We mould plastics and assemble small garden machines, and our dealers ask for a camera-guided robotic lawn mower for private gardens.
Their customers don't want to bury a boundary wire. The charging dock already exists.

1. Volume: 10,000 a year.
2. It keeps a lawn of 1,500 m², going over every part at least once in two days, in 12 hours of daylight a day.
3. It mows for 1.5 hours on a charge, on regularly cut grass.
4. It cuts at least 200 mm wide. The height of cut can be set without tools, at least from 35 to 60 mm.
5. It climbs 20° and can turn round in a path 1 m wide.
6. It is at most 700 mm long, 500 wide and 360 high, weighs at most 14 kg, and can be carried in one hand.
7. It feels an obstacle that it touches and stands a push of 270 N on its front.
8. One push on top stops wheels and blades, without help from software. It needs no more than 30 N anywhere on the control, which must stand 200 N.
9. The blades stop within 2 seconds of a stop, or of the mower being lifted.
10. Keys are covered against rain. A cover that the user opens stands 50 N at its free edge.
11. It lives outdoors all season, to IP55.
12. The mower backs into our dock and follows the guide loop in its plate. Two sprung contacts, 192 mm apart and 75 mm above the ground, press forward with up to 10 N each and supply 25.2 V at 3 A. They must still touch when it parks 8 mm off line.
13. Blades and battery can be changed without opening the electronics.
14. Our moulds have straight side slides but no lifters or collapsing cores. We have no paint line, and final assembly is by hand.

---

**A day's mowing, a slope and a narrow path**

I start with the area. A 220 mm cut at 0.4 m/s covers 0.22 × 0.4 × 3,600 = 317 m²/h. If 1.5 hours of mowing are followed by 2.5 hours at the dock, 12 hours hold three runs. That is 1,425 m² a day and 2,850 m² in two days, so 1,500 m² leaves nearly half for overlap and turning.

On the slope I take the full 14 kg and a rolling resistance of a tenth of the weight: 14 × 9.81 × (sin 20° + 0.1 cos 20°) = 60 N. On 230 mm wheels that is 3.4 Nm for each of two driven wheels. I choose geared brushless motors of 4.5 Nm rated and 6.8 Nm peak, with Hall sensors that also count the distance.

The path decides the steering. With one motor for each rear wheel, the mower turns about the middle of its axle. The nose, about 440 mm ahead, sweeps a circle of 0.88 m. A steered front axle on the same 303 mm wheelbase, at 45° of lock, turns about a point 303 mm to the side. Its nose then sweeps √(440² + 303²) = 534 mm, or 1.07 m across, which is too much.

The front rolls on two casters. A single one on the centreline looks simpler, but it swings 65 mm and the cutter's shield has a radius of 119 mm. It would have to stand 184 mm ahead of the spindle and would swing into the bumper. Two casters, 105 mm off the centreline, pass the shield with over 5 mm to spare.

**Small blades on a rising cup**

A rigid steel bar of 200 × 40 × 2.5 mm stores about 26 J at 3,000 rpm, and a stone or a hand meets all of it. I use three swinging blades of stainless 420, 35 × 18 × 0.6 mm. Each weighs under 3 g and brings about 1.1 J of its own before it folds back. They pivot at 84 mm and reach 26 mm further, hence 220 mm. A direct motor gives 0.25 Nm, or 79 W at that speed; what thick grass takes is to be tested.

The motor stands in a sealed cup that rises and sinks 20 mm from a 50 mm cut. A hand knob would need a moving shaft through the sealed lid, so I use a small gearmotor with a Tr8 × 2 screw. It also lets the mower start high in long grass. The screw's lead angle is about 5°, and the worm stage behind it holds the height without a brake. The moving unit weighs about 12 N and the drive gives 80 N, which leaves a margin for packed grass. The cup runs in bronze bushes on one rod. The second rod sits in a slot and only stops it turning, so two moulded towers needn't be exactly parallel.

**A shell that feels, round a console that doesn't move**

A separate sprung bumper would need its own guides and would feel only the front. I let the whole shell float 8 mm forward and back, and turn by 0.9° each way, on four rubber posts, and two magnets in it pass Hall sensors inside the sealed lid. Console, keys and front camera stay fixed to the chassis.

A hard knock ends in a slotted tongue on an 8 mm boss. At 270 N, 2.7 mm above the deck, the boss sees 270 × 2.7 / 49 mm³ = 15 MPa, against roughly 45 MPa for ASA.

Three cameras, one in the nose and one on each shoulder, cover the front and both sides, which a turn on the spot sweeps.

**Water, sun and the moulds**

At 10,000 a year the housings are injection moulded. A thermoformed shell would need its sockets and bosses glued in. Shell, lid and console are ASA, which keeps in the sun without paint. The tub, mostly shaded, is ABS, the bumper PP, the drive wheels PP-GF30. Each mould opens along one line, with straight slides for cross holes. Tyres, posts and bellows are EPDM.

Tub and lid close on a 4 mm silicone cord in a 3 mm groove, a squeeze of 25 %, under a drip skirt. Sixteen screws hold them. The tub has a low floor for drives and battery and a high one over cutter and casters. Each wheel shaft leaves through a die-cast flange with a ball bearing and a lip seal, and a bellows closes the cutter's opening.

The regular-mowing budget is 75 W, so 1.5 hours take 113 Wh. Twelve 18650 cells of 3.5 Ah give 151 Wh, and still 121 Wh when aged to 80 %. With 3 Ah each that would be 104 Wh, which is too little. Six cells would last an hour. The pack has its own well and hatch below.

**Stopping without the computer**

The red bar hinges on a steel pin ahead of it, so the whole face sinks. Two springs of 0.61 N/mm, pressed 8 mm at rest, give 9.8 N together and 14 N at the bottom of the stroke. At the front edge a hand has a lever of 34 mm against the springs' 58, so it needs 24 N.

Magnets in the bar hold two sensors inside a voltage window. A press, a lost magnet or a broken lead leaves that window and clears a latch in hardware. The latch cuts motor power and shorts the drive and cutter motors as brakes. Only the start key sets it again.

**Putting it together**

The tub takes bushes, rods, switch, contacts and drives, then the bellows, the cutter unit, the casters and the driver board. The lid is built up separately with its boards, shell, console, bar and flap. Only two cables cross the joint, in loops that let the lid rise 230 mm. Battery, wheels and blades follow from outside. Blades come off with a 3 mm hex key, with the main switch under the tail turned off.

**What holds and what doesn't yet**

- Volume, moulds, paint and hand assembly: met by the choice of processes.
- Lawn area: the rate is enough, at 2,850 m² gross in two days, even with a pack aged to 80 %. Whether the cameras guide it over every part without a wire is to be tested on real lawns.
- Run time: 151 / 75 = 2.0 h with a new pack, if the 75 W hold; that is to be tested on grass. A pack aged to 80 % gives 12 × 3.6 × 3.5 × 0.8 / 75 = 1.6 h. Cells of 3 Ah cost less, but would then give 1.4 h, which is too short.
- Cut: met, 220 mm wide and 30 to 70 mm high. The height is set over the computer module's radio link, as the three keys leave it out.
- Slope: torque met, 3.4 Nm against 4.5. Grip is to be tested: even with all the weight on the drive wheels the tyres need a friction of 60 / 129 = 0.47.
- Turning: met, 0.88 m.
- Size and mass: met, 610 × 445 × 319 mm and about 12 kg. The width is over the hub plugs.
- Carrying: the grip under the tail has 32 mm of depth for fingers; its strength is to be tested at 354 N, three times the weight, as a jerk alone can double the 118 N.
- Feeling an obstacle: not met all round. A push from the front moves both magnets up to 8 mm, but one square on the side near the guide boss barely moves them, and the fixed console and the wheels feel nothing. So the controller also takes a jump in a drive motor's current as a touch. Rolling on a level lawn takes 0.1 × 118 / 2 × 0.115 = 0.68 Nm a motor, or 0.18 A, and 30 N against the console adds 30 / 2 × 0.115 = 1.7 Nm, or 0.46 A. The same 30 N square on the side at the guide boss, 52 mm behind the axle, adds only 30 × 52 / 380 = 4 N a wheel, or 0.13 A, which grass can hide; that place stays weak. Square on a wheel's hub, in line with the axle, the push has no lever and adds nothing, so a touch there isn't felt. The threshold is to be found on grass.
- Front push: the guide boss holds 270 N by calculation; the path through bumper and shell is to be tested.
- Stop bar: force met, 24 N. Under 200 N at the middle of its rear edge, two ribs of 10 × 1.8 mm carry 107 N each, about 6 MPa once seated; the bar as a whole is to be tested, above all at a rear corner, where one rib takes most of the load. Holding on a slope isn't shown: shorted motors brake only while they turn, and at 20° 14 × 9.81 × sin 20° = 47 N pull the mower downhill. Whether gear friction holds the wheels has to be worked out; if it doesn't, the drives need a holding brake.
- Blades within 2 seconds: to be tested after a stop and when the nose is lifted, not met when the tail is lifted. A caster that drops clears a second latch in hardware, which brakes the cutter directly; through the controller the chain would be weaker. The drives stay on for a few seconds, so that a caster can leave a hole. If both casters are back up by then, the latch is set again and the mower mows on; after that only the start key starts the mower again. But the casters stay down when the grip is raised. Before release an added lift sensor at the tail must clear the same latch. The drive wheels are fixed to the tub and can't drop, so what moves there when the tail is lifted, and how it is sealed, has still to be worked out.
- Key cover: to be tested. Its stop lies only 16 mm from the pin, so 50 N at the free edge becomes 50 × 127 / 16 = 400 N there. Two cross ribs stiffen that line.
- IP55: to be tested. The widest screw spacing, 141 mm across the lid's front corners, is where I expect a leak first. A season's sun isn't shown either: the pods are unpainted PC-ABS and the bumper is PP, so both need UV-stabilised grades and a weathering test before release.
- Dock contacts: met. The plates are 20 mm wide, so they reach 10 mm off line, and they span 58 to 92 mm above the ground. Homing along the loop is to be tested.
- Blades and battery: met, both from below.

The model doesn't have one of these parts yet: the lift sensor at the tail.

One price remains in service: the console's screws sit inside the lid, so shell and covers come off only in a workshop with the lid removed.

design.py (build123d, millimetres) builds the pieces and their assembly, and ends with product, the parts list, where each made piece names the folder of its shop programs. Its other words: bodies: what moves as one, the first standing still; joins: how the copies of a body hold; joints: a tree, each at 0 in the pose drawn; holds_by: the pair that keeps a setting, or hand, or load; lifted: off the floor for this move; stops: copies that meet at the end of a range; couples: gears, screws, belts and cables; rolls: how it runs on the floor; springs: their two ends; cables: drawn only; order: each copy with the way it comes from, and how far; show: about six seconds of the product at work; along: threaded on before the wire is fixed; limbs: a latch, tab or flap that bends as part of its piece; yearly: how many are made in a year; spec: the ratings, loads, sizes and flows of such a product; turn: leaves its place by turning; drives: what moves each axis; tools: tool points with their payload. Part 1 of 3:

FILE: design.py
"""Camera-guided robotic lawn mower. Origin on the ground under the rear axle; it drives toward -x."""

import functools
import math

from build123d import *


WALL = 3
DRAFT = 1
RIB_DRAFT = 0.6
SHUT_DRAFT = 4  # of edges on which the mould's halves shut
CORNER_R = WALL / 2  # inside corners between walls
SEAM = 0.5
BOSS_D, PILOT_D, CLEAR_D = 8, 3.2, 4.5  # for 4 mm thread-forming screws
SMALL_BOSS_D, SMALL_PILOT_D, SMALL_CLEAR_D = 6.4, 2.3, 3.2  # for 2.9 mm ones
TINY_BOSS_D, TINY_PILOT_D, TINY_CLEAR_D = 5, 1.7, 2.7  # for 2.2 mm ones
BOARD_T = 1.6
SIDES = (-1, 1)

# Drive wheels
WHEEL_D, TYRE_W, TREAD_D, RIM_D, TRACK = 230, 42, 212, 184, 380
AXLE_Z = WHEEL_D / 2
LUGS, LUG_ROOT, LUG_TIP, LUG_BEVEL, WHEEL_TURN = 24, 8, 4, (3, 7), 3.75
CAP_D, SPOKES, SPOKE_TURN, CAP_SCREW_R = 190, 5, 33, 60
KEYS, WEB_Z, HEX_AF, TYRE_STRETCH, PLUG_D, COLLAR_H = 12, 7, 10, 2, 30, 8

# Shell: a cage of profiles from skirt to console, for the left side from nose to tail
SKIRT_Z, TAIL_Z = 46, 201
SKIN = [
    [(-424, -42, 46), (-417, -44, 95), (-413, -48, 148), (-406, -49, 188), (-392, -42, 216), (-363, -27, 228), (-335, -10, 230)],
    [(-417, -126, 46), (-409, -121, 95), (-408, -122, 153), (-408, -118, 205), (-387, -94, 229), (-359, -57, 228), (-330, -22, 230)],
    [(-364, -190, 46), (-358, -182, 97), (-357, -173, 166), (-351, -157, 245), (-336, -123, 265), (-322, -76, 244), (-305, -30, 233)],
    [(-261, -208, 46), (-258, -200, 99), (-256, -191, 183), (-253, -177, 284), (-251, -130, 298), (-249, -78, 266), (-240, -30, 241)],
    [(-157, -210, 46), (-159, -206, 101), (-159, -202, 186), (-158, -187, 298), (-155, -134, 309), (-154, -79, 275), (-150, -30, 252)],
    [(-73, -227, 46), (-74, -222, 115), (-76, -223, 198), (-79, -204, 270), (-79, -132, 291), (-79, -77, 278), (-75, -30, 261)],
    [(26, -239, 46), (25, -234, 114), (24, -234, 194), (16, -208, 249), (0, -130, 276), (-9, -75, 281), (-20, -30, 268)],
    [(136, -224, 46), (134, -220, 109), (131, -215, 181), (109, -188, 245), (72, -128, 277), (37, -73, 284), (15, -30, 272)],
    [(187, -157, 46), (185, -155, 105), (180, -151, 179), (153, -134, 245), (111, -96, 280), (65, -54, 283), (30, -22, 274)],
    [(194, -58, 46), (190, -57, 106), (182, -53, 181), (160, -47, 253), (119, -35, 283), (72, -21, 281), (35, -10, 274)],
]
ARCH_X, ARCH_Z, ARCH_AFT, ARCH_FOOT = 130, 123, 2, -134
OPENING = [(-377.5, 68.5, 20), (-325, 77, 200), (-255, 86, 200), (83.5, 86, 37)]  # x, half width, corner radius
FLOAT, YAW = 8, 0.9
POSTS = [(x, side * 108) for x in (-285, 70) for side in SIDES]
BALL_D, BALL_Z, POST_D, POST_FOOT_D, POST_EAR = 16, 246, 14, 26, 20
BUMP_MAGNETS = [(-230, 108), (10, -108)]
GUIDE_X, GUIDE_D, TONGUE_T, TONGUE_PLAY = 52, 8, 4, 0.7
COMB_AT, COMB_PITCH, COMB_CELLS, COMB_Z = (-98, 118), 38, 3, 263

# Bumper: rows of (height, stand-off from the skin) at the centre, at the corners and at the tails
BUMPER = [
    ((40, 10), (40, 5), (40, 1.5)),
    ((72, 14), (76, 4.5), (76, 2)),
    ((108, 15), (135, 3.5), (135, 1.5)),
    ((111, 15), (138, 3.5), (138, 1.3)),
    ((118, 14.5), (146, 3), (146, 1)),
    ((163, -2), (163, -1), (163, -0.5)),
]
PANEL_ROWS, PANEL_H, PANEL_END, PANEL_RAKE = (1, 2), 2, (0.156, 0.168), 0.02  # the raised rubbing panel; its slanted ends are shares of the way round
BUMPER_TOP, BUMPER_SLOPE, BUMPER_CORNER_X, BUMPER_END_X, SHELF_W = 160, 0.7, -266, -211, 15
SHELF_T = 4
BUMPER_SCREWS = [(x, side * y) for x, y in ((-403.5, 55), (-288, 179.5)) for side in SIDES]
TEETH, TOOTH_Z, TOOTH_DEPTH, BUMPER_FLOOR_X = [(-433, 19), (-430, 56), (-420, 94)], 28, 17, -402
BUMPER_FOOT = [(-445, 59), (-428, 57), (-412, SKIRT_Z + 2), (BUMPER_END_X, SKIRT_Z)]

# Side pods: the outline is drawn on a plane at 45 degrees to the shoulder
POD_T = 2.5
POD_UPPER = [(-319, 87), (-299, 97), (-267, 108), (-228, 115), (-190, 117), (-155, 113.5), (-132, 107.5), (-117, 99)]
POD_LOWER = [(-117, 99), (-141, 76), (-160, 54), (-182, 44), (-215, 47), (-255, 56), (-287, 68), (-319, 87)]
BROW_H, BROW_TIPS = 1, [(-308, -143), (-130, -153)]  # the ridge along the pod's crest, in plan
BROW_EDGES = [(-280, -151), (-215, -154), (-160, -154)], [(-265, -138), (-215, -135), (-160, -141)]
POD_HOLE, POD_HOLE_Z = [(-215, -163, 4), (-169, -163, 4), (-169, -210), (-215, -210)], 260
SHELL_GATE, GATE_POCKET = (-170.5, -145, 296.8), (8, 0.8)  # the mark of the shell's sprue, and the pod's pocket over it
POD_SCREWS = [(-272, -146, 266), (-240, -146, 275), (-141, -153, 282)]
HUMP_Y, HUMP_Z, HUMP_X, POD_EYE = -192, 288, (-217, -156), (-192, 273)
WINDOW_W, WINDOW_H, WINDOW_R, DOME_D, CAMERA_EARS, CAMERA_BACK = 44, 20, 7, 13, 14, 21
BARREL_D, COLLAR_D, COLLAR_END, LENS_GLAND = 12, 17.6, -12.8, (1.2, 2)  # the gland of a 12 x 1.5 O-ring round the lens

# Console: sections of (x at the foot, lean, top height, half widths low, middle and at the crease)
CROWN_R, GROOVE_PITCH, GROOVE_R, GROOVE_DEPTH = 300, 21.5, 11, 1
BEZEL = [(-374, 12.5, 317, (50, 45, 38)), (-366, 11, 318, (63, 50, 40.5)), (-353, 7, 319, (68, 56, 46))]
NOSE = [(-352.5, 7, 319, (68, 56, 46)), (-250, 0, 316.3, (86, 82.5, 75.5))]
HOOD = [(-272, 0, 316.8, (79, 76, 72)), (-111.4, 0.7, 313.2, (79, 76.5, 73))]
HOOD_SEAM = [(-267.5, 100), (-267.5, 46), (-254, 30)]
CHIN_X, CHIN_Z = -368, 228  # set back so that the shell can float under it
NOSE_EYE_Z, RAIN_PINS = 279, [(-262, side * 3.5) for side in SIDES]
NOSE_GATE, HOOD_GATE = (-271, 82.3), (-189, 78.1)  # pads at the covers' right feet, down behind the shell
CAP_GATE, PLUG_RELIEF = (17.6, 0), 0.6  # the mark of the wheel cap's sprue, and the plug's room over it
RAIN_PIN = (2.5, 12, 4, 1.2)  # shank, length, head, height
FLAP = [(-108.6, -0.8, 306, (79, 78.1, 76.5)), (24.5, 1.5, 295.4, (79, 78.3, 77))]
FLAP_R, FLAP_HINGE, FLAP_LUG_Y, FLAP_OPEN = 600, (-103, 295), 71.6, 89
FLAP_RIBS, FLAP_RIB_Z, FLAP_RIB_T = (-91, -83), 282, 1.1  # cross ribs on both sides of the line where the open flap meets its stop
GRIP = dict(front=-40, top=0, back=11, z=308, narrow=31, wide=38)
BAR_X, BAR_W, BAR_R, BAR_SKIRT_Z, BAR_TOP = (28, 74), 151, 33, 277, 297
BAR_HINGE, BAR_LUG_Y, BAR_PRESS = (-6, 281), 56, 3.5  # under the flap, 34 ahead of the red face
ARM_T, ARM_Z, ARM_X, BAR_REST_X = 4, (273, 287.5), (-34, 42), 69
PIN_D, FLAP_PIN_L, STOP_PIN_L, PIN_KNURL = 3, 153, 116, 4
BRACKET_T, BRACKET_Y, BRACKET_H, BRACKET_SCREWS = 1.5, 53.8, 19, [(-17, side * 40) for side in SIDES]
BRACKET_X, BRACKET_EAR_X, BRACKET_ARM = (-24, -9), (-11, -1), (30, 48)
BAR_SPRINGS, BAR_MAGNETS = [(52, side * 44) for side in SIDES], [(58, side * 27) for side in SIDES]
SPRING_WIRE, SPRING_D, SPRING_COILS, SPRING_FREE, SPRING_FITTED = 0.7, 9, 6, 30, 22  # 12 N trips the stop at the bar's middle and 21 N at its front edge

# Chassis
TUB_X, TUB_Y, TUB_R = (-362, 135), 140, (70, 35)
RIM_Z, FRONT_FLOOR_Z, REAR_FLOOR_Z, STEP_X, TUB_DRAFT = 178, 105, 58, -42, 1.5
FLANGE_W, SEAL_AT, SEAL_D, SCREW_AT, OUTER_WALL_Z, DRIVE_BAY = 19.5, 2, 4, 11.5, 108, 32
HANDLE_OUT, HANDLE_Y, HANDLE_Z = 16, 62, 145  # the carrying grip under the tail
SWITCH_AT, SWITCH_Z, SWITCH_HOLE, SWITCH_WELL, SWITCH_TABS = (70, 110), 67, 20, 32, (4, 28)
LID_SCREWS = [(x, side * (TUB_Y + SCREW_AT), 0, -side) for x in (-275, -200, -125, -50, 50, 100) for side in SIDES]
LID_SCREWS += [(x - way * SCREW_AT, side * 50, way, 0) for x, way in zip(TUB_X, (1, -1)) for side in SIDES]
LID_SCREW_Z = RIM_Z - WALL - 0.6  # the seats of their heads
ROOF_Z, DECK_Z, LOFT_Z, TOWER_X, TOWER_Y = 212, 266, 290, (-265.5, 76), 79
GUIDE_Z = DECK_Z + TONGUE_T + 2 * TONGUE_PLAY
RUMP = (120, 72, 244)  # end, half width and height of the step that closes the gap behind the console
LOFT = [(-330, 46), (-268, 66), (-124, 66)]
NOSE_SCREWS = [(x, side * y) for x, y in ((-315, 32), (-283, 48)) for side in SIDES]
HOOD_SCREWS = [(x, side * 52) for x in (-240, -138) for side in SIDES]
BEZEL_SCREWS = [(-343, side * 40) for side in SIDES]
GROMMETS = [(-160, -108, ROOF_Z), (-160, 108, ROOF_Z), (-343, 0, ROOF_Z), (-317, 0, LOFT_Z)]
GROMMET_HOLE, LEAD_HOLE_D = 12, 16  # they pass a JST PH 4 and a Micro-Fit 6 plug
VENT, VENT_HOLE, BUZZER, SPRUE_STUB = (-60, 108), 12, (-35, 38), (-170, 0)
KEY_X, KEY_YS, KEY_D, KEYPAD_Z = -55, (-22, 0, 22), 12, DECK_Z - WALL - 7
KEYPAD_SIZE, KEYPAD_HOLES = (56, 92), [(x, y) for x in (-15, 15) for y in (-27, 0, 27)]  # close beside the keymat's sealing rim
WELL_X, WELL_Y, WELL_Z, WELL_HOLE = (34, 112), 61, 113, (73, 42)
HATCH_X, HATCH_Y, HATCH_GASKET_T, HATCH_GAP, HATCH_SPACER_D = (20, 126), 79, 3, 2, 7
HATCH_SCREWS = [(x, side * 69) for x in (45, 101) for side in SIDES] + [(27, 0), (119, 0)]
PACK, PACK_Z, PACK_SOCKET, PAD = (72, 116, 40), 61, (56, 20), (40, 60, 7.5)  # 6S2P 18650 on a foam pad
LOOM_Y, LOOM_Z, LEAD_AT, LEAD_Z = 112, 140, (-190, -68), 176
LID_LOOM_Y, LID_LOOM_Z = 92, 186
TUB_TIES, LID_TIES = [(x, -LOOM_Y) for x in (-160, -80)], [(x, side * LID_LOOM_Y) for x in (-200, -100) for side in SIDES]
CONTACT_X, CONTACT_Y, CONTACT_W, CONTACT_T, CONTACT_LEGS = 112, 96, 20, 1, (8, 21.2, 34)
STUD_Z = REAR_FLOOR_Z + WALL + 1.5
TERMINAL_Z = STUD_Z + 3.2  # between two nuts
DRIVER_AT, DRIVER_SIZE, DRIVER_HOLES = (75, 0, 129), (104, 190), [(x, y) for x in (-31, 31) for y in (-53, 53)]
COMPUTER_AT, COMPUTER_SIZE, COMPUTER_HOLES = (-232, 0, LOFT_Z - WALL - 10), (75, 150), [(x, y) for x in (-31, 31) for y in (-68, 68)]
MODULE, SINK, SINK_SCREW_Y, PAD_GAP = (45, 45, 4), (50, 80, 32), 33, 0.8
HALL_SIZE, HALL_CENTRE, HALL_HOLE_X, HALL_STAND = (30, 18), (0, -3.5), 11, 4
HALL_PLUG = (0, -12)
LID_SENSORS = ("left caster", "right caster", "front knock", "rear knock", "left stop", "right stop")
KEYPAD_PLUGS = {"lid": (23, -14), **dict(zip(LID_SENSORS, ((-20, -41), (-20, 41), (-4, 41), (-4, -41), (12, -41), (12, 41))))}
DRIVER_PLUGS = {
    "battery": (33, 32), "switch": (36, 6), "charge": (44, 66), "left drive": (-43, -76), "right drive": (-43, 76), "cutter": (-43, -18),
    "lift": (-45, 18), "lift zero": (-45, 3.5), "computer": (-45, 38), "lid": (22, -87),
}
SOCKET_PEGS, SOCKET_PEG_D = [(-3.2, side * 6.2) for side in SIDES], 3
COMPUTER_PLUGS = {"front camera": (-12, -62), "left camera": (10, -62), "right camera": (10, 62), "rain": (-12, 62), "driver": (31.5, 0), "antenna": (-31, 20)}
PLUG_H = {"battery": 10, "switch": 14, "lid": 4, "charge": 10, "left drive": 10, "right drive": 10, "cutter": 10, "antenna": 1.5}  # the other sockets are 6 high

# Drive units
PAD_Y, FLANGE_GASKET_T, FLANGE_GAP, FLANGE_T, FLANGE_SQUARE, FLANGE_PCD = 153, 1, 0.8, 4, 54, 56
PAD_D, SPIGOT_D, SPIGOT_L, REDUCER_PCD, NOSE_D, NOSE_L = 47, 39.9, 12, 34, 26, 8
BEARING_D, BEARING_W, SHAFT_D, LIP_SEAL_D, LIP_SEAL_W, SEAT_L = 28, 8, 12, 22, 5, 9.5  # bearing 6001
JOURNAL_D = SHAFT_D - 0.03  # 12 f7: the bearing slides on, so that no press force goes through the reducer

# Cutter and lift
SPINDLE_X, CUT_Z, LIFT = -170, 50, 20
BLADES, BLADE_R, BLADE_L, BLADE_W, BLADE_T, BLADE_HEEL, BLADE_HOLE, BLADE_BEVEL = 3, 84, 35, 18, 0.6, 9, 5.8, 15
BLADE_LAND, SHOULDER_D, SHOULDER_L, BLADE_SCREW, RELIEF = 0.05, 5.6, 1.2, (7, 9.5, 2.6), (3.1, 1)
DISC_D, DISC_Z, HUB_Z, HUB_PCD = 190, CUT_Z + 1, CUT_Z + 11, 28
HUB_D, HUB_FLANGE, HUB_NECK_D, HUB_H, HUB_PILOT_D, HUB_PILOT_L, HUB_BORE, HUB_SET_Z = 38, 7, 20, 16, 14, 2, 8, 11
HUB_WASHER, HUB_DRAW, CUTTER_SHAFT_D = (4.3, 12, 1.5), 0.5, 10  # an end screw draws the hub against the shaft's shoulder
INSERT_D, INSERT_L, INSERT_HEAD = 5.6, 8, (8, 1)  # the hole for a headed M4 heat-set insert
CUP_Z, CUP_D, YOKE_Z, MOTOR_PCD, SHIELD_PCD, SHIELD_D = CUT_Z + 30, 88, CUT_Z + 140, 44, 71, 238
TURRET_D, TURRET_Z, RING_SCREW_R, RING_EARS = 114, 135, 66, (6, 30)
RODS, ROD_D, ROD_Z, SLEEVE_L = [(42, side * 60) for side in SIDES], 8, (118, 218), 32
LEAD_X, NUT_SCREW_Y, LIFT_MAGNET = 58, 8, (48, 36)
LIP_GAP = 1.2  # the bellows' lips, squeezed
ROD_KNURL, MOTOR_SEAL_D, BELLOWS_FOLDS = 14, 51, 5
SLOT_ROD, GUIDE_ROD, ROD_FLOAT = *RODS, 0.8  # the cup runs on one rod in bushes; the other only keeps it from turning, in a slot
SEAT_D, ROD_BUSH, BUSH_FLANGE = 11.97, (12.04, 12), (16, 2)  # ISO 2795 flanged bushes, pressed in
LIFT_SCREWS = [(LEAD_X + x, y) for x in (-9, 24) for y in (-9, 9)]

# Casters
CASTER_X, CASTER_Y, CASTER_D, CASTER_W, TRAIL, DROP = -328, 105, 80, 30, 25, 8
STEM_D, STEM_Z, KING_Z, FORK_Z, FORK_GAP = 9.8, (87, 195), (103, 168), 84, 36  # 0.2 of play is left in the pressed bushes
CLIP_Z, CLIP_D, CLIP_T = KING_Z[1] + 1 + DROP, 8, 1  # DIN 6799
STEM_KEY, BUSH_L = (5, 3), 2 * DROP  # the bushes are longer than the drop, and so captive
AXLE_D, AXLE_L, AXLE_GRIP, AXLE_HEAD, AXLE_GROOVE = 6, 46, FORK_GAP + 7.2, (10, 2), (5, 0.75)  # for 626 bearings and a DIN 6799 clip


def tan(degrees):
    return math.tan(math.radians(degrees))


def around(radius, count, start=0):
    return [(radius * math.cos(math.radians(start + k * 360 / count)), radius * math.sin(math.radians(start + k * 360 / count))) for k in range(count)]


def both(half):
    """An outline from its points on one side of y = 0."""
    return [(p[0], -p[1], *p[2:]) for p in half] + half[::-1]


def outline(points):
    """A flat face through (x, y) or (x, y, corner radius)."""
    face = Face(Wire.make_polygon([p[:2] for p in points]))
    for p in points:
        if len(p) > 2 and p[2]:
            face = face.fillet_2d(p[2], [face.vertices().sort_by_distance((*p[:2], 0))[0]])
    return face if face.normal_at().Z > 0 else -face


def rounded(x0, x1, half, radius, rear_radius=None):
    return outline(both([(x0, half, radius), (x1, half, rear_radius or radius)]))


def hexagon(across_flats):
    return outline(around(across_flats / math.sqrt(3), 6))


def drafted(face, z0, z1, draft=DRAFT, at=(0, 0)):
    """The face at z0, drawn to z1 and narrowing on the way."""
    face = Pos(*at, z0) * face
    return Solid.extrude_taper(face, (0, 0, z1 - z0), draft) if draft else Solid.extrude(face, (0, 0, z1 - z0))


def peg(at, z0, z1, d, draft=RIB_DRAFT):
    """A boss or cored hole that has the diameter d at z1 and widens toward z0."""
    plane = Plane((*at[:2], z0), x_dir=(1, 0, 0), z_dir=(0, 0, z1 - z0))
    return Solid.make_cone(d / 2 + abs(z1 - z0) * tan(draft), d / 2, abs(z1 - z0), plane) if draft else Solid.make_cylinder(d / 2, abs(z1 - z0), plane)


def bore(at, z0, z1, d):
    return peg(at, z0, z1, d, 0)


def pilot(at, z0, depth, d=PILOT_D):
    """The cored hole for a thread-forming screw, from its mouth at z0."""
    return peg(at, z0, z0 + depth, d - abs(depth) * tan(RIB_DRAFT))


def rib(a, b, z0, z1, t=1.8):
    """A rib from a to b that stands on z0 and is t thick at its free edge z1."""
    length, angle = math.dist(a[:2], b[:2]), math.degrees(math.atan2(b[1] - a[1], b[0] - a[0]))
    face = Rot(0, 0, angle) * Face.make_rect(length, t + 2 * abs(z1 - z0) * tan(RIB_DRAFT))
    return drafted(face, z0, z1, RIB_DRAFT, ((a[0] + b[0]) / 2, (a[1] + b[1]) / 2))


def across(face, y0, y1):
    """A side view (x, z), drawn from y0 to y1."""
    return Solid.extrude(Plane.XZ.offset(-y0) * face, (0, y1 - y0, 0))


def turned(points):
    """A profile of (radius, z) or (radius, z, corner radius), revolved about z."""
    return Solid.revolve(Plane.XZ * outline(points), 360, Axis.Z)


def side_plane(x, y, z):
    """A plane whose z points out of the mower's side at that place."""
    return Plane((x, y, z), x_dir=(-math.copysign(1, y), 0, 0), z_dir=(0, y, 0))


def join(first, *others):
    return first.fuse(*others)


def corners(solid, inside=True):
    """The sharp edges of a solid: those in its inside corners, or else those on its outside ones."""
    seen, found = {}, []
    for face in solid.faces():
        for edge in face.edges():
            normal = face.normal_at(edge @ 0.5)
            other = seen.setdefault(edge, normal)
            if normal.get_angle(other) > 45 and (normal.cross(other).dot(edge % 0.5) < 0) == inside:
                found.append(edge)
    return found


def blended(solid, radius=CORNER_R):
    """The solid with its inside corners rounded."""
    return solid.fillet(radius, corners(solid))


def softened(solid, radius, end):
    """The solid with the edges of its lowest (0) or highest (-1) face rounded."""
    return solid.fillet(radius, solid.faces().sort_by(Axis.Z)[end].edges())


# ---------------------------------------------------------------- shell, bumper and pods
def skin_point(u, v):
    """The skin at u (0 nose, 0.25 left side, 0.5 tail) and v (0 skirt, 1 under the console)."""
    ring = SKIN + [[(x, -y, z) for x, y, z in profile] for profile in SKIN[::-1]]
    k, t = divmod(u * len(ring) - 0.5, 1)
    weights = ((1 - t) ** 3, 3 * t**3 - 6 * t**2 + 4, -3 * t**3 + 3 * t**2 + 3 * t + 1, t**3)
    span, knots = min(int(v * 4), 3), (0, 0, 0, 0, 0.25, 0.5, 0.75, 1, 1, 1, 1)
    cage = [[sum(w * ring[(int(k) - 1 + i) % len(ring)][span + j][c] for i, w in enumerate(weights)) / 6 for c in range(3)] for j in range(4)]
    for level in (1, 2, 3):
        for j in range(3, level - 1, -1):
            share = (v - knots[j + span]) / (knots[j + span + 4 - level] - knots[j + span])
            cage[j] = [a + share * (b - a) for a, b in zip(cage[j - 1], cage[j])]
    return Vector(cage[3])


def skin_normal(u, v, step=0.001):
    along, up = skin_point(u + step, v) - skin_point(u - step, v), skin_point(u, v + step) - skin_point(u, max(v - step, 0))
    return along.cross(up).normalized()


@functools.cache
def skin(depth=0, rings=15, spots=40):
    """The solid within the shell's skin, or within a surface that lies depth inside it."""
    wires = []
    for i in range(rings):
        v, points = i / rings, []
        for u in (0.5 + (k + 0.5) / spots for k in range(spots)):
            p = skin_point(u, v) - skin_normal(u, v) * depth
            points.append(Vector(p.X, p.Y, SKIRT_Z - depth) if i == 0 else p)
        wires.append(points)
    wires.append([Vector(p.X, p.Y, 270 + 0.12 * p.X - depth) for p in (skin_point(0.5 + (k + 0.5) / spots, 1) for k in range(spots))])
    return Solid.make_loft([Wire(Edge.make_spline(points, periodic=True, parameters=list(range(spots + 1)))) for points in wires])


def bumper_line(x):
    return BUMPER_TOP + (x - BUMPER_CORNER_X) * tan(BUMPER_SLOPE)


def pod_prism(face):
    """An outline on the left shoulder's 45 degree plane, drawn through the skin."""
    plane = Plane((0, 0, 0), x_dir=(1, 0, 0), z_dir=(0, -1, 1))
    return Solid.extrude(plane.offset(270) * face, plane.z_dir * 90)


@functools.cache
def make_shell():
    arch_end = math.degrees(math.asin((TAIL_Z - AXLE_Z) / ARCH_Z))
    arch = Pos(ARCH_AFT, AXLE_Z) * Edge.make_ellipse(ARCH_X, ARCH_Z, start_angle=arch_end, end_angle=180 - SHUT_DRAFT)
    low = SKIRT_Z - 10
    points = [tuple(arch @ 1)[:2], (ARCH_FOOT - 1, low), (280, low), (280, TAIL_Z), tuple(arch @ 0)[:2]]
    arch_cut = Face(Wire([arch, *Wire.make_polygon(points, close=False).edges()]))
    slant = (BUMPER_END_X - BUMPER_CORNER_X) / (BUMPER_TOP - SKIRT_Z)
    bumper_cut = outline([(-450, low), (-450, bumper_line(-450)), (BUMPER_CORNER_X, BUMPER_TOP, 10), (BUMPER_END_X + 10 * slant + SEAM, low)])
    cups = [(x, side * y, z) for x, y, z in POD_SCREWS for side in SIDES]
    tubes = [peg(at, 300, ROOF_Z, 20) for at in BUMP_MAGNETS]
    tongue_z = DECK_Z + TONGUE_PLAY
    with BuildPart() as room:
        add(skin(WALL))
        # post sockets, magnet tubes and pod screw cups, rounded at their roots
        add([*[peg(at, 300, BALL_Z - 7, BALL_D + 4) for at in POSTS], *[peg(at, 300, ROOF_Z + 3, 12.6) for at in BUMP_MAGNETS], *[peg(at, 305, at[2] - POD_T, 13) for at in cups]], mode=Mode.SUBTRACT)
        fillet([edge for edge in corners(room.part, inside=False) if edge.center().Z > BALL_Z], CORNER_R / 2)
        socket = turned([(0, -8), (9.2, -8), (7.75, -5), (7.75, -4.5), (8.03, -3.5), (7.45, 54), (0, 54)]).cut(rib((-9, 0), (9, 0), 55, BALL_D / 2, 1.8))
        pockets = [Pos(*at, BALL_Z) * socket for at in POSTS] + [join(bore(at, ROOF_Z, ROOF_Z + 6, 10.1), peg(at, ROOF_Z + 6, 300, 7.4)) for at in BUMP_MAGNETS]
        add([pocket & skin(WALL) for pocket in pockets])
        # bumper bosses, joined to the wall
        for x, y in BUMPER_SCREWS:
            way = 0 if abs(y) < 100 else math.copysign(76, -y)
            boss = Rot(0, 0, way) * outline(both([(-12, 3.4), (3.4, 3.4, 3.2)]))
            add(drafted(boss, BUMPER_TOP - 10, ROOF_Z + 25, -RIB_DRAFT, (x, y)).cut(peg((x, y), BUMPER_TOP - 10, ROOF_Z, PILOT_D - 0.9)), mode=Mode.SUBTRACT)
        # a row of honeycomb stiffens each shoulder
        for at in ((COMB_AT[0] + k * COMB_PITCH, side * COMB_AT[1]) for k in range(COMB_CELLS) for side in SIDES):
            cell = lambda grow: Rot(0, 0, 30) * hexagon(COMB_PITCH + grow)
            add(drafted(cell(1.5), COMB_Z, 300, -RIB_DRAFT, at).cut(drafted(cell(-1.5), COMB_Z, 300, RIB_DRAFT, at)), mode=Mode.SUBTRACT)
        # gussets lead a knock from the skin into the tongue
        add([rib((OPENING[-1][0] + 1, side * 11), (125, side * 11), 290, tongue_z, 2) for side in SIDES], mode=Mode.SUBTRACT)
    with BuildPart() as shell:
        add(skin())
        add(room.part, mode=Mode.SUBTRACT)
        add([across(arch_cut, -260, 260).cut(*tubes), across(bumper_cut, -260, 260)], mode=Mode.SUBTRACT)
        # slotted tongue that runs on the lid's guide boss, hung from the opening's rear edge
        edge, top = OPENING[-1][0], tongue_z + TONGUE_T
        add(along_x(outline([(-15.5, tongue_z), (15.5, tongue_z), (20, 278.5), (-20, 278.5)]), edge - 3, edge + 6, 0) & drafted(rounded(edge - 9, edge + 3.6, 30, 0), 279, DECK_Z))
        add(drafted(outline(both(OPENING)), 205, 300, -RIB_DRAFT), mode=Mode.SUBTRACT)
        add(drafted(outline(both([(GUIDE_X - FLOAT - 8, 10, 5), (edge + 2, 15.5)])), tongue_z, top))
        slot = rounded(GUIDE_X - FLOAT - GUIDE_D / 2, GUIDE_X + FLOAT + GUIDE_D / 2, GUIDE_D / 2 + 0.2, GUIDE_D / 2)
        add(drafted(slot, tongue_z - 1, top + 1, 0), mode=Mode.SUBTRACT)
        # camera holes and screw holes
        eye = drafted(outline(POD_HOLE), POD_HOLE_Z, 305, -DRAFT)
        add([eye, eye.mirror(Plane.XZ)], mode=Mode.SUBTRACT)
        add([join(peg(at, 305, at[2], 8), bore(at, at[2] - POD_T - 1, at[2], SMALL_CLEAR_D)) for at in cups], mode=Mode.SUBTRACT)
    return shell.part


def bumper_ring(n, inset=0):
    """Row n of the bumper, from its right tail round the nose to its left one."""
    ease = lambda u, a, b: (t := min(max((u - a) / (b - a), 0), 1)) * t * (3 - 2 * t)
    half = []
    for u in (k / 220 for k in range(49)):
        corner, tail = ease(u, 0.036, 0.085), ease(u, 0.135, 0.185)
        z, off = (a + corner * (b - a) + tail * (c - b) for a, b, c in zip(*BUMPER[n]))
        off += PANEL_H * (1 - ease(u, *PANEL_END)) * (n in PANEL_ROWS)
        u -= PANEL_RAKE * ease(u, 0.09, PANEL_END[0]) * (n >= PANEL_ROWS[1])
        v = 0
        for _ in range(12):
            v = max(v + (z - skin_point(u, v).Z) / 520, 0)
        out = skin_normal(u, v)
        p = skin_point(u, v) + Vector(out.X, out.Y).normalized() * (off - inset)
        half.append((p.X, p.Y, z))
    points = [(x, -y, z) for x, y, z in half[:0:-1]] + half
    return Wire([Edge.make_spline(points, parameters=list(range(len(points)))), Edge.make_line(points[-1], points[0])])


def tooth(x, y, inset=0, draft=DRAFT):
    """A comb tooth's section, drawn rearward from x."""
    top = 58 + 2 * inset
    section = outline([(-6 + inset, TOOTH_Z + inset, 3 - inset), (6 - inset, TOOTH_Z + inset, 3 - inset), (9 - inset, top), (-9 + inset, top)])
    return Plane((x + inset, y, 0), x_dir=(0, 1, 0), z_dir=(1, 0, 0)) * drafted(section, 0, 290, -draft)


def behind_tooth(x):
    return across(outline([(x + TOOTH_DEPTH, 20), (x + TOOTH_DEPTH, TOOTH_Z), (BUMPER_FLOOR_X, SKIRT_Z), (BUMPER_FLOOR_X, 80), (-100, 80), (-100, 20)]), -130, 130)


def bumper_side():
    return outline([*BUMPER_FOOT, (BUMPER_CORNER_X, BUMPER_TOP, 10), (-445, bumper_line(-445))])


@functools.cache
def bumper_outside():
    return Solid.make_loft([bumper_ring(n) for n in range(len(BUMPER))], ruled=True) & across(bumper_side(), -260, 260)


@functools.cache
def bumper_room():
    floor = [(x + 1, z + WALL + 0.3) for x, z in BUMPER_FOOT[:3]] + [(BUMPER_FLOOR_X, SKIRT_Z + 5), (BUMPER_FLOOR_X, 30)]
    shelf = outline([*floor, (-150, 30), (-150, bumper_line(-150) - SHELF_T), (-450, bumper_line(-450) - SHELF_T)])
    with BuildPart() as room:
        add(Solid.make_loft([bumper_ring(n, WALL) for n in range(len(BUMPER))], ruled=True))
        add(across(shelf, -260, 260), mode=Mode.INTERSECT)
        add(Solid.extrude(Face(bumper_ring(len(BUMPER) - 1, SHELF_W)), (0, 0, -15)))
    return room.part


def bumper_holes(top=BUMPER_TOP + 2):
    """Closed holes in the shelf, so that the screws hold the bumper against a pull."""
    return [bore(at, bumper_line(at[0]) - SHELF_T - 1, top, CLEAR_D - 0.2) for at in BUMPER_SCREWS]


@functools.cache
def make_bumper():
    with BuildPart() as bumper:
        add(bumper_outside())
        add([tooth(x, y).cut(behind_tooth(x)) for x, y in both(TEETH)])
        add([bumper_room(), *[tooth(x, y, 2.5) for x, y in both(TEETH)]], mode=Mode.SUBTRACT)
        add(bumper_holes(), mode=Mode.SUBTRACT)
    return bumper.part


def hump(inset=0):
    """The faceted camera hump of the left pod."""
    front, back = HUMP_X
    side = outline([(front - 33 + 1.3 * inset, 236), (front + 14 + 1.3 * inset, 302), (back - inset, 302), (back + 3 - inset, 236)])
    end = outline([(HUMP_Y - 50 * tan(DRAFT) + inset, 236), (HUMP_Y + inset, HUMP_Z - inset, 3 - inset * 0.8), (-150 - inset, 298 - inset), (-150 - inset, 236)])
    return across(side, -200, -140) & Solid.extrude(Plane.YZ.offset(-270) * end, (130, 0, 0))


def pod_eye(side):
    """The seat of a pod's window; z looks out."""
    x, z = POD_EYE
    return side_plane(x, side * (-HUMP_Y + (HUMP_Z - z) * tan(DRAFT)), z).location * Rot(-DRAFT, 0, 0)


def window_outline(grow=0):
    return rounded(-WINDOW_W / 2 - grow, WINDOW_W / 2 + grow, WINDOW_H / 2 + grow, WINDOW_R + grow)


@functools.cache
def pod_body():
    teardrop = Face(Wire([Edge.make_spline(POD_UPPER), Edge.make_spline(POD_LOWER)]))
    brow = Face(Wire([Edge.make_spline([BROW_TIPS[0], *edge, BROW_TIPS[1]]) for edge in BROW_EDGES]))
    zone = Solid.make_box(230, 90, 85, Plane((-335, -205, 228)))
    with BuildPart() as room:
        add(skin(-0.1) & zone)
        add(hump(POD_T))
        add(peg(SHELL_GATE, SHELL_GATE[2] - WALL, SHELL_GATE[2] + GATE_POCKET[1], GATE_POCKET[0], SHUT_DRAFT))
        add([peg(at, 305, at[2], SMALL_BOSS_D) for at in POD_SCREWS], mode=Mode.SUBTRACT)
    with BuildPart() as pod:
        add(skin(-0.1 - POD_T) & zone)
        add(skin(-0.1 - POD_T - BROW_H) & drafted(brow, 250, 310, 0))
        add(hump())
        add(pod_prism(teardrop), mode=Mode.INTERSECT)
        add(room.part, mode=Mode.SUBTRACT)
        add([pilot(at, at[2], 16, SMALL_PILOT_D) & skin(-0.6) for at in POD_SCREWS], mode=Mode.SUBTRACT)
    return pod.part


def pod_window_hole():
    return pod_eye(-1) * drafted(window_outline(0.1), 2, -4, 0)


@functools.cache
def make_left_pod():
    with BuildPart() as pod:
        add(pod_body())
        add(pod_window_hole(), mode=Mode.SUBTRACT)
    return pod.part


def make_right_pod():
    with BuildPart() as pod:
        add(make_left_pod())
        mirror(about=Plane.XZ, mode=Mode.REPLACE)
    return pod.part


def make_camera_cup():
    """A dished, bonded cup round the lens; it carries its camera on two bosses, and its collar seals on the barrel."""
    (deep, long), r, end = LENS_GLAND, BARREL_D / 2, COLLAR_END
    ears = [(side * CAMERA_EARS, 0) for side in SIDES]
    with BuildPart() as cup:
        add(drafted(window_outline(2), 0, 1.5, 10))
        add(drafted(window_outline(), 0, -5.5, 8))
        add(drafted(window_outline(-1), 1.5, -3.8, 14), mode=Mode.SUBTRACT)
        add(peg((0, 0), -5, end, COLLAR_D))
        gland = [(r + 0.3, end + long), (r + deep, end + long), (r + deep, end + 0.3), (r + deep + 0.3, end)]
        add(turned([(0, -3), (DOME_D / 2 - 1.25, -3), (DOME_D / 2 - 1.25, -5.5), (r + 0.2, -5.5), *gland, (0, end)]), mode=Mode.SUBTRACT)
        add([peg(at, -5, -CAMERA_BACK, TINY_BOSS_D) for at in ears])
        add([pilot(at, -CAMERA_BACK, 7, TINY_PILOT_D) for at in ears], mode=Mode.SUBTRACT)
    return cup.part


def make_camera_window():
    r = DOME_D / 2
    with BuildPart() as dome:
        add(turned([(r - 1.3, 0), (r + 0.5, 0), (r + 0.45, 1), (r, 1), (r - 0.3, 3.9, 2.6), (0, 4.4), (0, 3.1), (r - 1.6, 2.7, 1.4)]))
    return dome.part


# ---------------------------------------------------------------- console
def console_section(row, foot, inset=0, crown=CROWN_R, shift=0, below=0, crease=2.5):
    """A section of a console cover that stands on the height foot."""
    x, lean, top, widths = row
    stretch = 1 / math.cos(math.radians(lean))
    low, middle, high = (w - inset for w in widths)
    top, base = (top - inset - foot) * stretch, -below * stretch
    edge = top - high**2 / (2 * crown)
    edges = [Edge.make_line((-low, base), (low, base)), Edge.make_three_point_arc((low, base), (middle, (edge + base) / 2), (high, edge))]
    edges += [Edge.make_three_point_arc((high, edge), (0, top), (-high, edge)), Edge.make_three_point_arc((-high, edge), (-middle, (edge + base) / 2), (-low, base))]
    face = Face(Wire(edges))
    face = face.fillet_2d(max(crease - inset, 1), face.vertices().group_by(Axis.Y)[-1])
    return Plane((x + shift, 0, foot), x_dir=(0, 1, 0), z_dir=(1, 0, tan(lean))) * face.outer_wire()


def cover(rows, foot, bosses, boss_z, **shape):
    """An arched cover, open at both ends, with screw bosses under its roof."""
    outside = Solid.make_loft([console_section(row, foot, **shape) for row in rows], ruled=True)
    room = Solid.make_loft([console_section(row, foot, WALL, shift=shift, below=1, **shape) for row, shift in zip(rows, (-1, 1))], ruled=True)
    return outside.cut(room.cut(*[peg(at, 320, boss_z, BOSS_D - 0.5).cut(peg(at, boss_z, 320, PILOT_D - 0.4)) for at in bosses]))


def grooves(centre_end=-100):
    (x0, _, z0, _), (x1, _, z1, _) = NOSE[0], HOOD[1]
    way = Vector(x1 - x0, 0, z1 - z0).normalized()
    starts = [Vector(x0, y, z0 - y**2 / (2 * CROWN_R) + GROOVE_R - GROOVE_DEPTH - 0.2) - way * 25 for y in (k * GROOVE_PITCH for k in range(-3, 4))]
    return [Solid.make_cylinder(GROOVE_R, (-100 if p.Y else centre_end) - p.X, Plane(p, x_dir=(0, 0, 1), z_dir=way)) for p in starts]


def ahead_of_seam(gap=0):
    return drafted(outline(both([(-420, 100), *[(x + gap, y) for x, y in HOOD_SEAM]])), DECK_Z - 60, 330, RIB_DRAFT).moved(Pos(60 * tan(RIB_DRAFT), 0, 0))


def gate_pad(at, foot, length):
    """An upright land on a leaning wall, on which the gate is cut off flush."""
    return drafted(rounded(-length / 2, length / 2, 1, 0), foot, foot + 2.5, RIB_DRAFT, at)


def make_nose_cover():
    x = RAIN_PINS[0][0]
    with BuildPart() as nose:
        add(cover(NOSE, ROOF_Z, NOSE_SCREWS, LOFT_Z))
        add(ahead_of_seam(), mode=Mode.INTERSECT)
        add(grooves(centre_end=-281), mode=Mode.SUBTRACT)
        add(gate_pad(NOSE_GATE, ROOF_Z, 6))
        # seat of the rain pins
        add(drafted(rounded(x - 3, x + 3, 6.5, 2.5), 315, 309))
        add([join(bore(at, 305, 320, 2.6), bore(at, 316, 320, 4.2)) for at in RAIN_PINS], mode=Mode.SUBTRACT)
    return nose.part


def make_middle_cover():
    with BuildPart() as hood:
        add(cover(HOOD, DECK_Z, HOOD_SCREWS, LOFT_Z))
        add(ahead_of_seam(SEAM), mode=Mode.SUBTRACT)
        add(grooves(), mode=Mode.SUBTRACT)
        add(gate_pad(HOOD_GATE, DECK_Z, 10))
    return hood.part


def bezel_face():
    """The bezel's front face at the camera; z looks out."""
    x, lean = BEZEL[0][:2]
    return Plane((x - (NOSE_EYE_Z - ROOF_Z) * tan(lean), 0, NOSE_EYE_Z), x_dir=(0, -1, 0), z_dir=(-1, 0, -tan(lean))).location


def along_x(face, x0, x1, draft):
    """An end view (y, z), drawn from x0 to x1 and narrowing on the way."""
    return Plane.YZ * drafted(face, x0, x1, draft)


def make_camera_bezel():
    front = lambda depth: bezel_face() * Solid.make_box(300, 300, 60, Plane((-150, -150, -depth)))
    eye = lambda inset: along_x(outline([(-32 + inset, 256 + inset, 7 - inset), (32 - inset, 256 + inset, 7 - inset), (30 - inset, 301 - inset, 7 - inset), (-30 + inset, 301 - inset, 7 - inset)]), -372, -400, 4)
    recess = along_x(outline([(-45.5, 232, 4), (45.5, 232, 4), (35.5, 311.5, 3), (-35.5, 311.5, 3)]), -402, -368, 3)
    chin = lambda grow: across(outline([(-400, 200), (CHIN_X + 6 + grow, 200), (CHIN_X + grow, CHIN_Z + grow), (-400, CHIN_Z + 1 + grow)]), -80, 80)
    rows = [BEZEL[0], BEZEL[1], (BEZEL[2][0] + 0.5, *BEZEL[2][1:])]
    with BuildPart() as room:
        add(Solid.make_loft([console_section(row, ROOF_Z, WALL, below=-WALL) for row in rows], ruled=True))
        add([front(4 + 2.5), chin(WALL)], mode=Mode.SUBTRACT)
        add(eye(2.5).cut(front(2.5 - 2)))
    with BuildPart() as bezel:
        add(Solid.make_loft([console_section(row, ROOF_Z) for row in BEZEL], ruled=True))
        add([recess & front(4), chin(0)], mode=Mode.SUBTRACT)
        add(eye(0).cut(front(-2)))
        add(room.part, mode=Mode.SUBTRACT)
        fillet(corners(bezel.part), CORNER_R / 2)
        # two feet, slotted for their screws
        add([drafted(outline(both([(BEZEL[2][0] - 2 - x, 11), (8, 9)])), ROOF_Z, ROOF_Z + WALL, 0, (x, y)) for x, y in BEZEL_SCREWS])
        add([drafted(outline(both([(-2.2, 2.05, 1.9), (12, 3.3)])), ROOF_Z - 1, ROOF_Z + WALL + 1, 0, at) for at in BEZEL_SCREWS], mode=Mode.SUBTRACT)
        hole = Pos(0, NOSE_EYE_Z + 0.3) * window_outline(0.2)
        add(along_x(hole, -383, -400, -1.5), mode=Mode.SUBTRACT)
    return bezel.part


@functools.cache
def flap_body():
    def wedge(inset):
        g, low = GRIP, 292 - inset
        foot = [(g["front"] - 42 + 5 * inset, g["narrow"] - 5 - inset, low), (g["back"] + 2 - inset, g["wide"] + 5 - inset, low)]
        side = outline([(foot[0][0], low), (g["top"] - inset / 3, g["z"] - inset, 3 - inset), (foot[1][0], low)])
        return across(side, -60, 60) & drafted(outline(both([(-90, g["narrow"] - 10 - inset), (20, g["wide"] + 7 - inset)])), low, low + 18, 12)

    with BuildPart() as room:
        add(Solid.make_loft([console_section(row, DECK_Z, 2.5, FLAP_R, shift, 1, 4) for row, shift in zip(FLAP, (-1, -2.5))], ruled=True))
        fillet(room.faces().sort_by(Axis.X)[-1].edges().sort_by(Axis.Z)[1:], 1.3)
        add(wedge(2.5))
        add([rib((x, -TOWER_Y), (x, TOWER_Y), FLAP[0][2], FLAP_RIB_Z, FLAP_RIB_T) for x in FLAP_RIBS], mode=Mode.SUBTRACT)
    with BuildPart() as flap:
        add(Solid.make_loft([console_section(row, DECK_Z, 0, FLAP_R, crease=4) for row in FLAP], ruled=True))
        add(wedge(0))
        add(room.part, mode=Mode.SUBTRACT)
        fillet([edge for edge in corners(flap.part) if edge.center().Z > 292], CORNER_R / 3)
        # the front corners are relieved for the swing
        toe = FLAP[0][0] + 1.2
        add(across(outline([(-112, DECK_Z - 1), (-40, DECK_Z - 1), (toe, DECK_Z + 1.5), (toe - 20 * tan(SHUT_DRAFT), DECK_Z + 21.5), (-112, DECK_Z + 21.5)]), -90, 90), mode=Mode.SUBTRACT)
        # the rear wall clears the stop bar's arms
        add([drafted(rounded(15, 30, ARM_T / 2 + 1.2, 0), ARM_Z[1] + 1, DECK_Z - 1, -SHUT_DRAFT, (0, side * BAR_LUG_Y)) for side in SIDES], mode=Mode.SUBTRACT)
    return flap.part


def hinge_hole(hinge, side, y0, y1, d):
    return side_plane(hinge[0], side * y0, hinge[1]) * bore((0, 0), 0, y1 - y0, d)


def make_flap():
    with BuildPart() as flap:
        add(flap_body())
        add([hinge_hole(FLAP_HINGE, side, 72, 82, PIN_D - 0.05) for side in SIDES], mode=Mode.SUBTRACT)
    return flap.part


@functools.cache
def bar_body():
    def cap(inset):
        wall = drafted(rounded(BAR_X[0] + inset, BAR_X[1] - inset, BAR_W / 2 - inset, 5 - inset, BAR_R - inset), BAR_SKIRT_Z - inset / 2, BAR_TOP + 2, 2)
        crown = Pos(BAR_X[0], 0, BAR_TOP) * Rot(0, 3, 0) * Solid.make_cylinder(900 - inset, 80, Plane((-15, 0, -900), x_dir=(0, 0, -1), z_dir=(1, 0, 0)))
        solid = wall & crown
        return solid.fillet(3.5 - inset, solid.faces().sort_by(Axis.Z)[-1].edges())

    def arm(y):
        """It reaches forward to the hinge; its toe, ahead of the hinge, is the upper stop."""
        (toe, heel), (low, high), front = ARM_X, ARM_Z, BAR_X[0] + 1
        upper = outline([(toe, BAR_SKIRT_Z), (front, BAR_SKIRT_Z), (front, high), (BAR_HINGE[0] - 6, high), (toe + 0.1, BAR_SKIRT_Z + 3)])
        lower = outline([(toe, BAR_SKIRT_Z), (toe + 0.3, DECK_Z), (toe + 4, DECK_Z), (toe + 9, low), (heel - 4, low), (heel, BAR_SKIRT_Z)])
        blade = lambda z: drafted(rounded(toe - 2, heel + 2, ARM_T / 2, 0), BAR_SKIRT_Z, z, RIB_DRAFT, (0, y))
        root = drafted(rounded(front, heel, ARM_T / 2, 0), BAR_SKIRT_Z, roof + 2, -RIB_DRAFT, (0, y))
        return [root, *[across(side, y - ARM_T, y + ARM_T) & blade(z) for side, z in ((upper, BAR_TOP), (lower, DECK_Z - 1))]]

    roof = BAR_TOP - 5.5
    with BuildPart() as bar:
        add(cap(0))
        add(cap(2.5), mode=Mode.SUBTRACT)
        # spring seats and magnet tubes
        seat_z = DECK_Z + SPRING_FITTED
        add([join(peg(at, roof + 2, seat_z, 11), peg(at, seat_z, seat_z - 5, 6.8)).cut(peg(at, seat_z - 5, roof, 3.6)) for at in BAR_SPRINGS])
        add([peg(at, roof + 2, DECK_Z + 5, 13).cut(bore(at, DECK_Z, DECK_Z + 8, 10.1), peg(at, DECK_Z + 8, roof, 8.6)) for at in BAR_MAGNETS])
        fillet([edge for edge in corners(bar.part) if edge.center().Z > roof - 1], CORNER_R / 2)
        # arms, lower stops and ribs
        add([part for side in SIDES for part in arm(side * BAR_LUG_Y)])
        add([rib((BAR_REST_X - 10, side * 17), (BAR_REST_X, side * 17), roof + 2, DECK_Z + (BAR_REST_X - 0.6 - BAR_HINGE[0]) * tan(BAR_PRESS)) for side in SIDES])
        add([rib((x + 2, math.copysign(17, y)), (x + 2, 0.8 * y), roof + 2, DECK_Z + 8) for x, y in BAR_MAGNETS])
    return bar.part


def make_stop_bar():
    with BuildPart() as bar:
        add(bar_body())
        add([hinge_hole(BAR_HINGE, side, BAR_LUG_Y - 3, BAR_LUG_Y + 3, PIN_D - 0.05) for side in SIDES], mode=Mode.SUBTRACT)
    return bar.part


def make_stop_bracket():
    """It carries the stop bar's pin; its two screws lie under the flap."""
    t, y, (front, back), (ear, end), (inner, outer) = BRACKET_T, BRACKET_Y, BRACKET_X, BRACKET_EAR_X, BRACKET_ARM
    channel = outline([(-y, BRACKET_H), (-y, 0, 2 * t), (y, 0, 2 * t), (y, BRACKET_H), (y - t, BRACKET_H), (y - t, t, t), (t - y, t, t), (t - y, BRACKET_H)])
    plan = outline(both([(front, outer), (ear, outer), (ear, y + 1), (end, y + 1), (end, inner), (back, inner)]))
    with BuildPart() as bracket:
        add(along_x(channel, front, end, 0))
        add(drafted(plan, 0, BRACKET_H, 0), mode=Mode.INTERSECT)
        add([bore(at, 0, t, CLEAR_D) for at in BRACKET_SCREWS], mode=Mode.SUBTRACT)
        add([hinge_hole((BAR_HINGE[0], BAR_HINGE[1] - DECK_Z), side, y - 3, y + 1, PIN_D + 0.2) for side in SIDES], mode=Mode.SUBTRACT)
    return bracket.part


def hinge_pin(length):
    """One end is knurled, and grips the piece that turns with it."""
    with BuildPart() as pin:
        Cylinder(PIN_D / 2, length)
        chamfer(pin.edges().filter_by(GeomType.CIRCLE), 0.3)
    return pin.part


def make_flap_pin():
    return hinge_pin(FLAP_PIN_L)


def make_stop_pin():
    return hinge_pin(STOP_PIN_L)


def keymat_outline(grow=0):
    return rounded(-10 - grow, 10 + grow, KEY_YS[-1] + 10 + grow, 4 + grow)

def make_keymat():
    """Three keys on a pad with a sealing rim; each has a pocket for its 5 mm switch, and a plunger 0.3 above it."""
    with BuildPart() as mat:
        add(drafted(keymat_outline(), 0, 7.9, 0.5))
        add(drafted(keymat_outline(-1.6), 6.7, 8, -5), mode=Mode.SUBTRACT)
        add([turned([(0, 6), (KEY_D / 2 - 0.4, 6), (KEY_D / 2 - 0.6, 13, 1.5), (0, 13)]).moved(Pos(0, y)) for y in KEY_YS])
        add([turned([(8.3, 0), (8.2, 5.9), (3.8, 5.9), (3.6, 10.5), (1.6, 10.5), (1.5, 5.3), (0, 5.3), (0, 0)]).moved(Pos(0, y)) for y in KEY_YS], mode=Mode.SUBTRACT)
    return mat.part


def make_rain_pin():
    d, length, rim, height = RAIN_PIN
    with BuildPart() as pin:
        add(turned([(0, -length), (d / 2, -length), (d / 2, 0), (rim / 2, 0), (rim / 2, height, 0.6), (0, height)]))
    return pin.part


def make_stop_spring():
    with BuildPart() as spring:
        with BuildSketch():
            Circle(SPRING_D / 2)
            Circle(SPRING_D / 2 - SPRING_WIRE, mode=Mode.SUBTRACT)
        extrude(amount=SPRING_FITTED)
    return spring.part


def make_shell_post():
    """A rubber stem with a ball head: it carries the shell and centres it after a knock."""
    rise, r = BALL_Z - ROOF_Z, BALL_D / 2
    with BuildPart() as post:
        add(turned([(0, 0), (POST_FOOT_D / 2, 0), (POST_FOOT_D / 2, 4.4), (POST_D / 2 + 1, 4.4, 2), (POST_D / 2 - 0.5, rise - 12), (5, rise - 7), (5, rise), (0, rise)]))
        with Locations((0, 0, rise)):
            Sphere(r + 0.1)
    return post.part


def make_post_cap():
    ears = [(side * POST_EAR, 0) for side in SIDES]
    with BuildPart() as cap:
        add(peg((0, 0), 0, 6.5, POST_FOOT_D + 5, DRAFT))
        add(drafted(rounded(-POST_EAR - 5, POST_EAR + 5, 5, 4.5), 0, WALL))
        add(turned([(0, 0), (POST_FOOT_D / 2 + 0.6, 0), (POST_FOOT_D / 2 + 0.5, 4), (10.5, 4), (11, 6.5), (0, 6.5)]), mode=Mode.SUBTRACT)
        add([bore(at, 0, WALL, SMALL_CLEAR_D) for at in ears], mode=Mode.SUBTRACT)
    return cap.part


# ---------------------------------------------------------------- chassis
def tub_outline(grow=0):
    return rounded(TUB_X[0] - grow, TUB_X[1] + grow, TUB_Y + grow, TUB_R[0] + grow, TUB_R[1] + grow)


def flange_outline(grow=0):
    """The outer wall, which stands off at the tail to make room for four fingers."""
    g = FLANGE_W + grow
    rear = TUB_X[1] + g
    return outline(both([(TUB_X[0] - g, TUB_Y + g, TUB_R[0] + g), (rear, TUB_Y + g, TUB_R[1] + g), (rear, HANDLE_Y + grow, 6 - grow), (rear + HANDLE_OUT, HANDLE_Y + grow, 8 + grow)]))


def tie_posts(places, z0, z1):
    return [peg((x, y + dy), z0, z1, 3.6) for x, y in places for dy in (-7, 7)]


def tub_hull(inset=0):
    """Two floors: a deep one for drives and battery, a high one over cutter and casters."""
    hull = drafted(tub_outline(-inset), RIM_Z, REAR_FLOOR_Z + inset, TUB_DRAFT)
    step = outline([(-400, 40), (STEP_X + inset + 2, 40), (STEP_X + inset, FRONT_FLOOR_Z + inset, 4 + inset), (-400, FRONT_FLOOR_Z + inset)])
    hull = hull.cut(across(step, -200, 200))
    return hull.fillet(6 - inset, [edge for edge in corners(hull, inside=False) if edge.center().Z < RIM_Z - 1])


def shifted(points, by):
    return [(by[0] + p[0], by[1] + p[1]) for p in points]


CASTERS = [(CASTER_X, side * CASTER_Y) for side in SIDES]
CONTACTS = [(CONTACT_X, side * CONTACT_Y) for side in SIDES]
SPINDLE = (SPINDLE_X, 0)
RING_SCREWS = shifted(around(RING_SCREW_R, *RING_EARS), SPINDLE)
COMPUTER = Pos(COMPUTER_AT) * Rot(0, 0, 90) * Rot(180, 0, 0)  # it hangs lengthwise in the lid, parts downward
SINK_SCREWS = [(0, side * SINK_SCREW_Y) for side in SIDES]
SINK_Z = BOARD_T + MODULE[2] + PAD_GAP
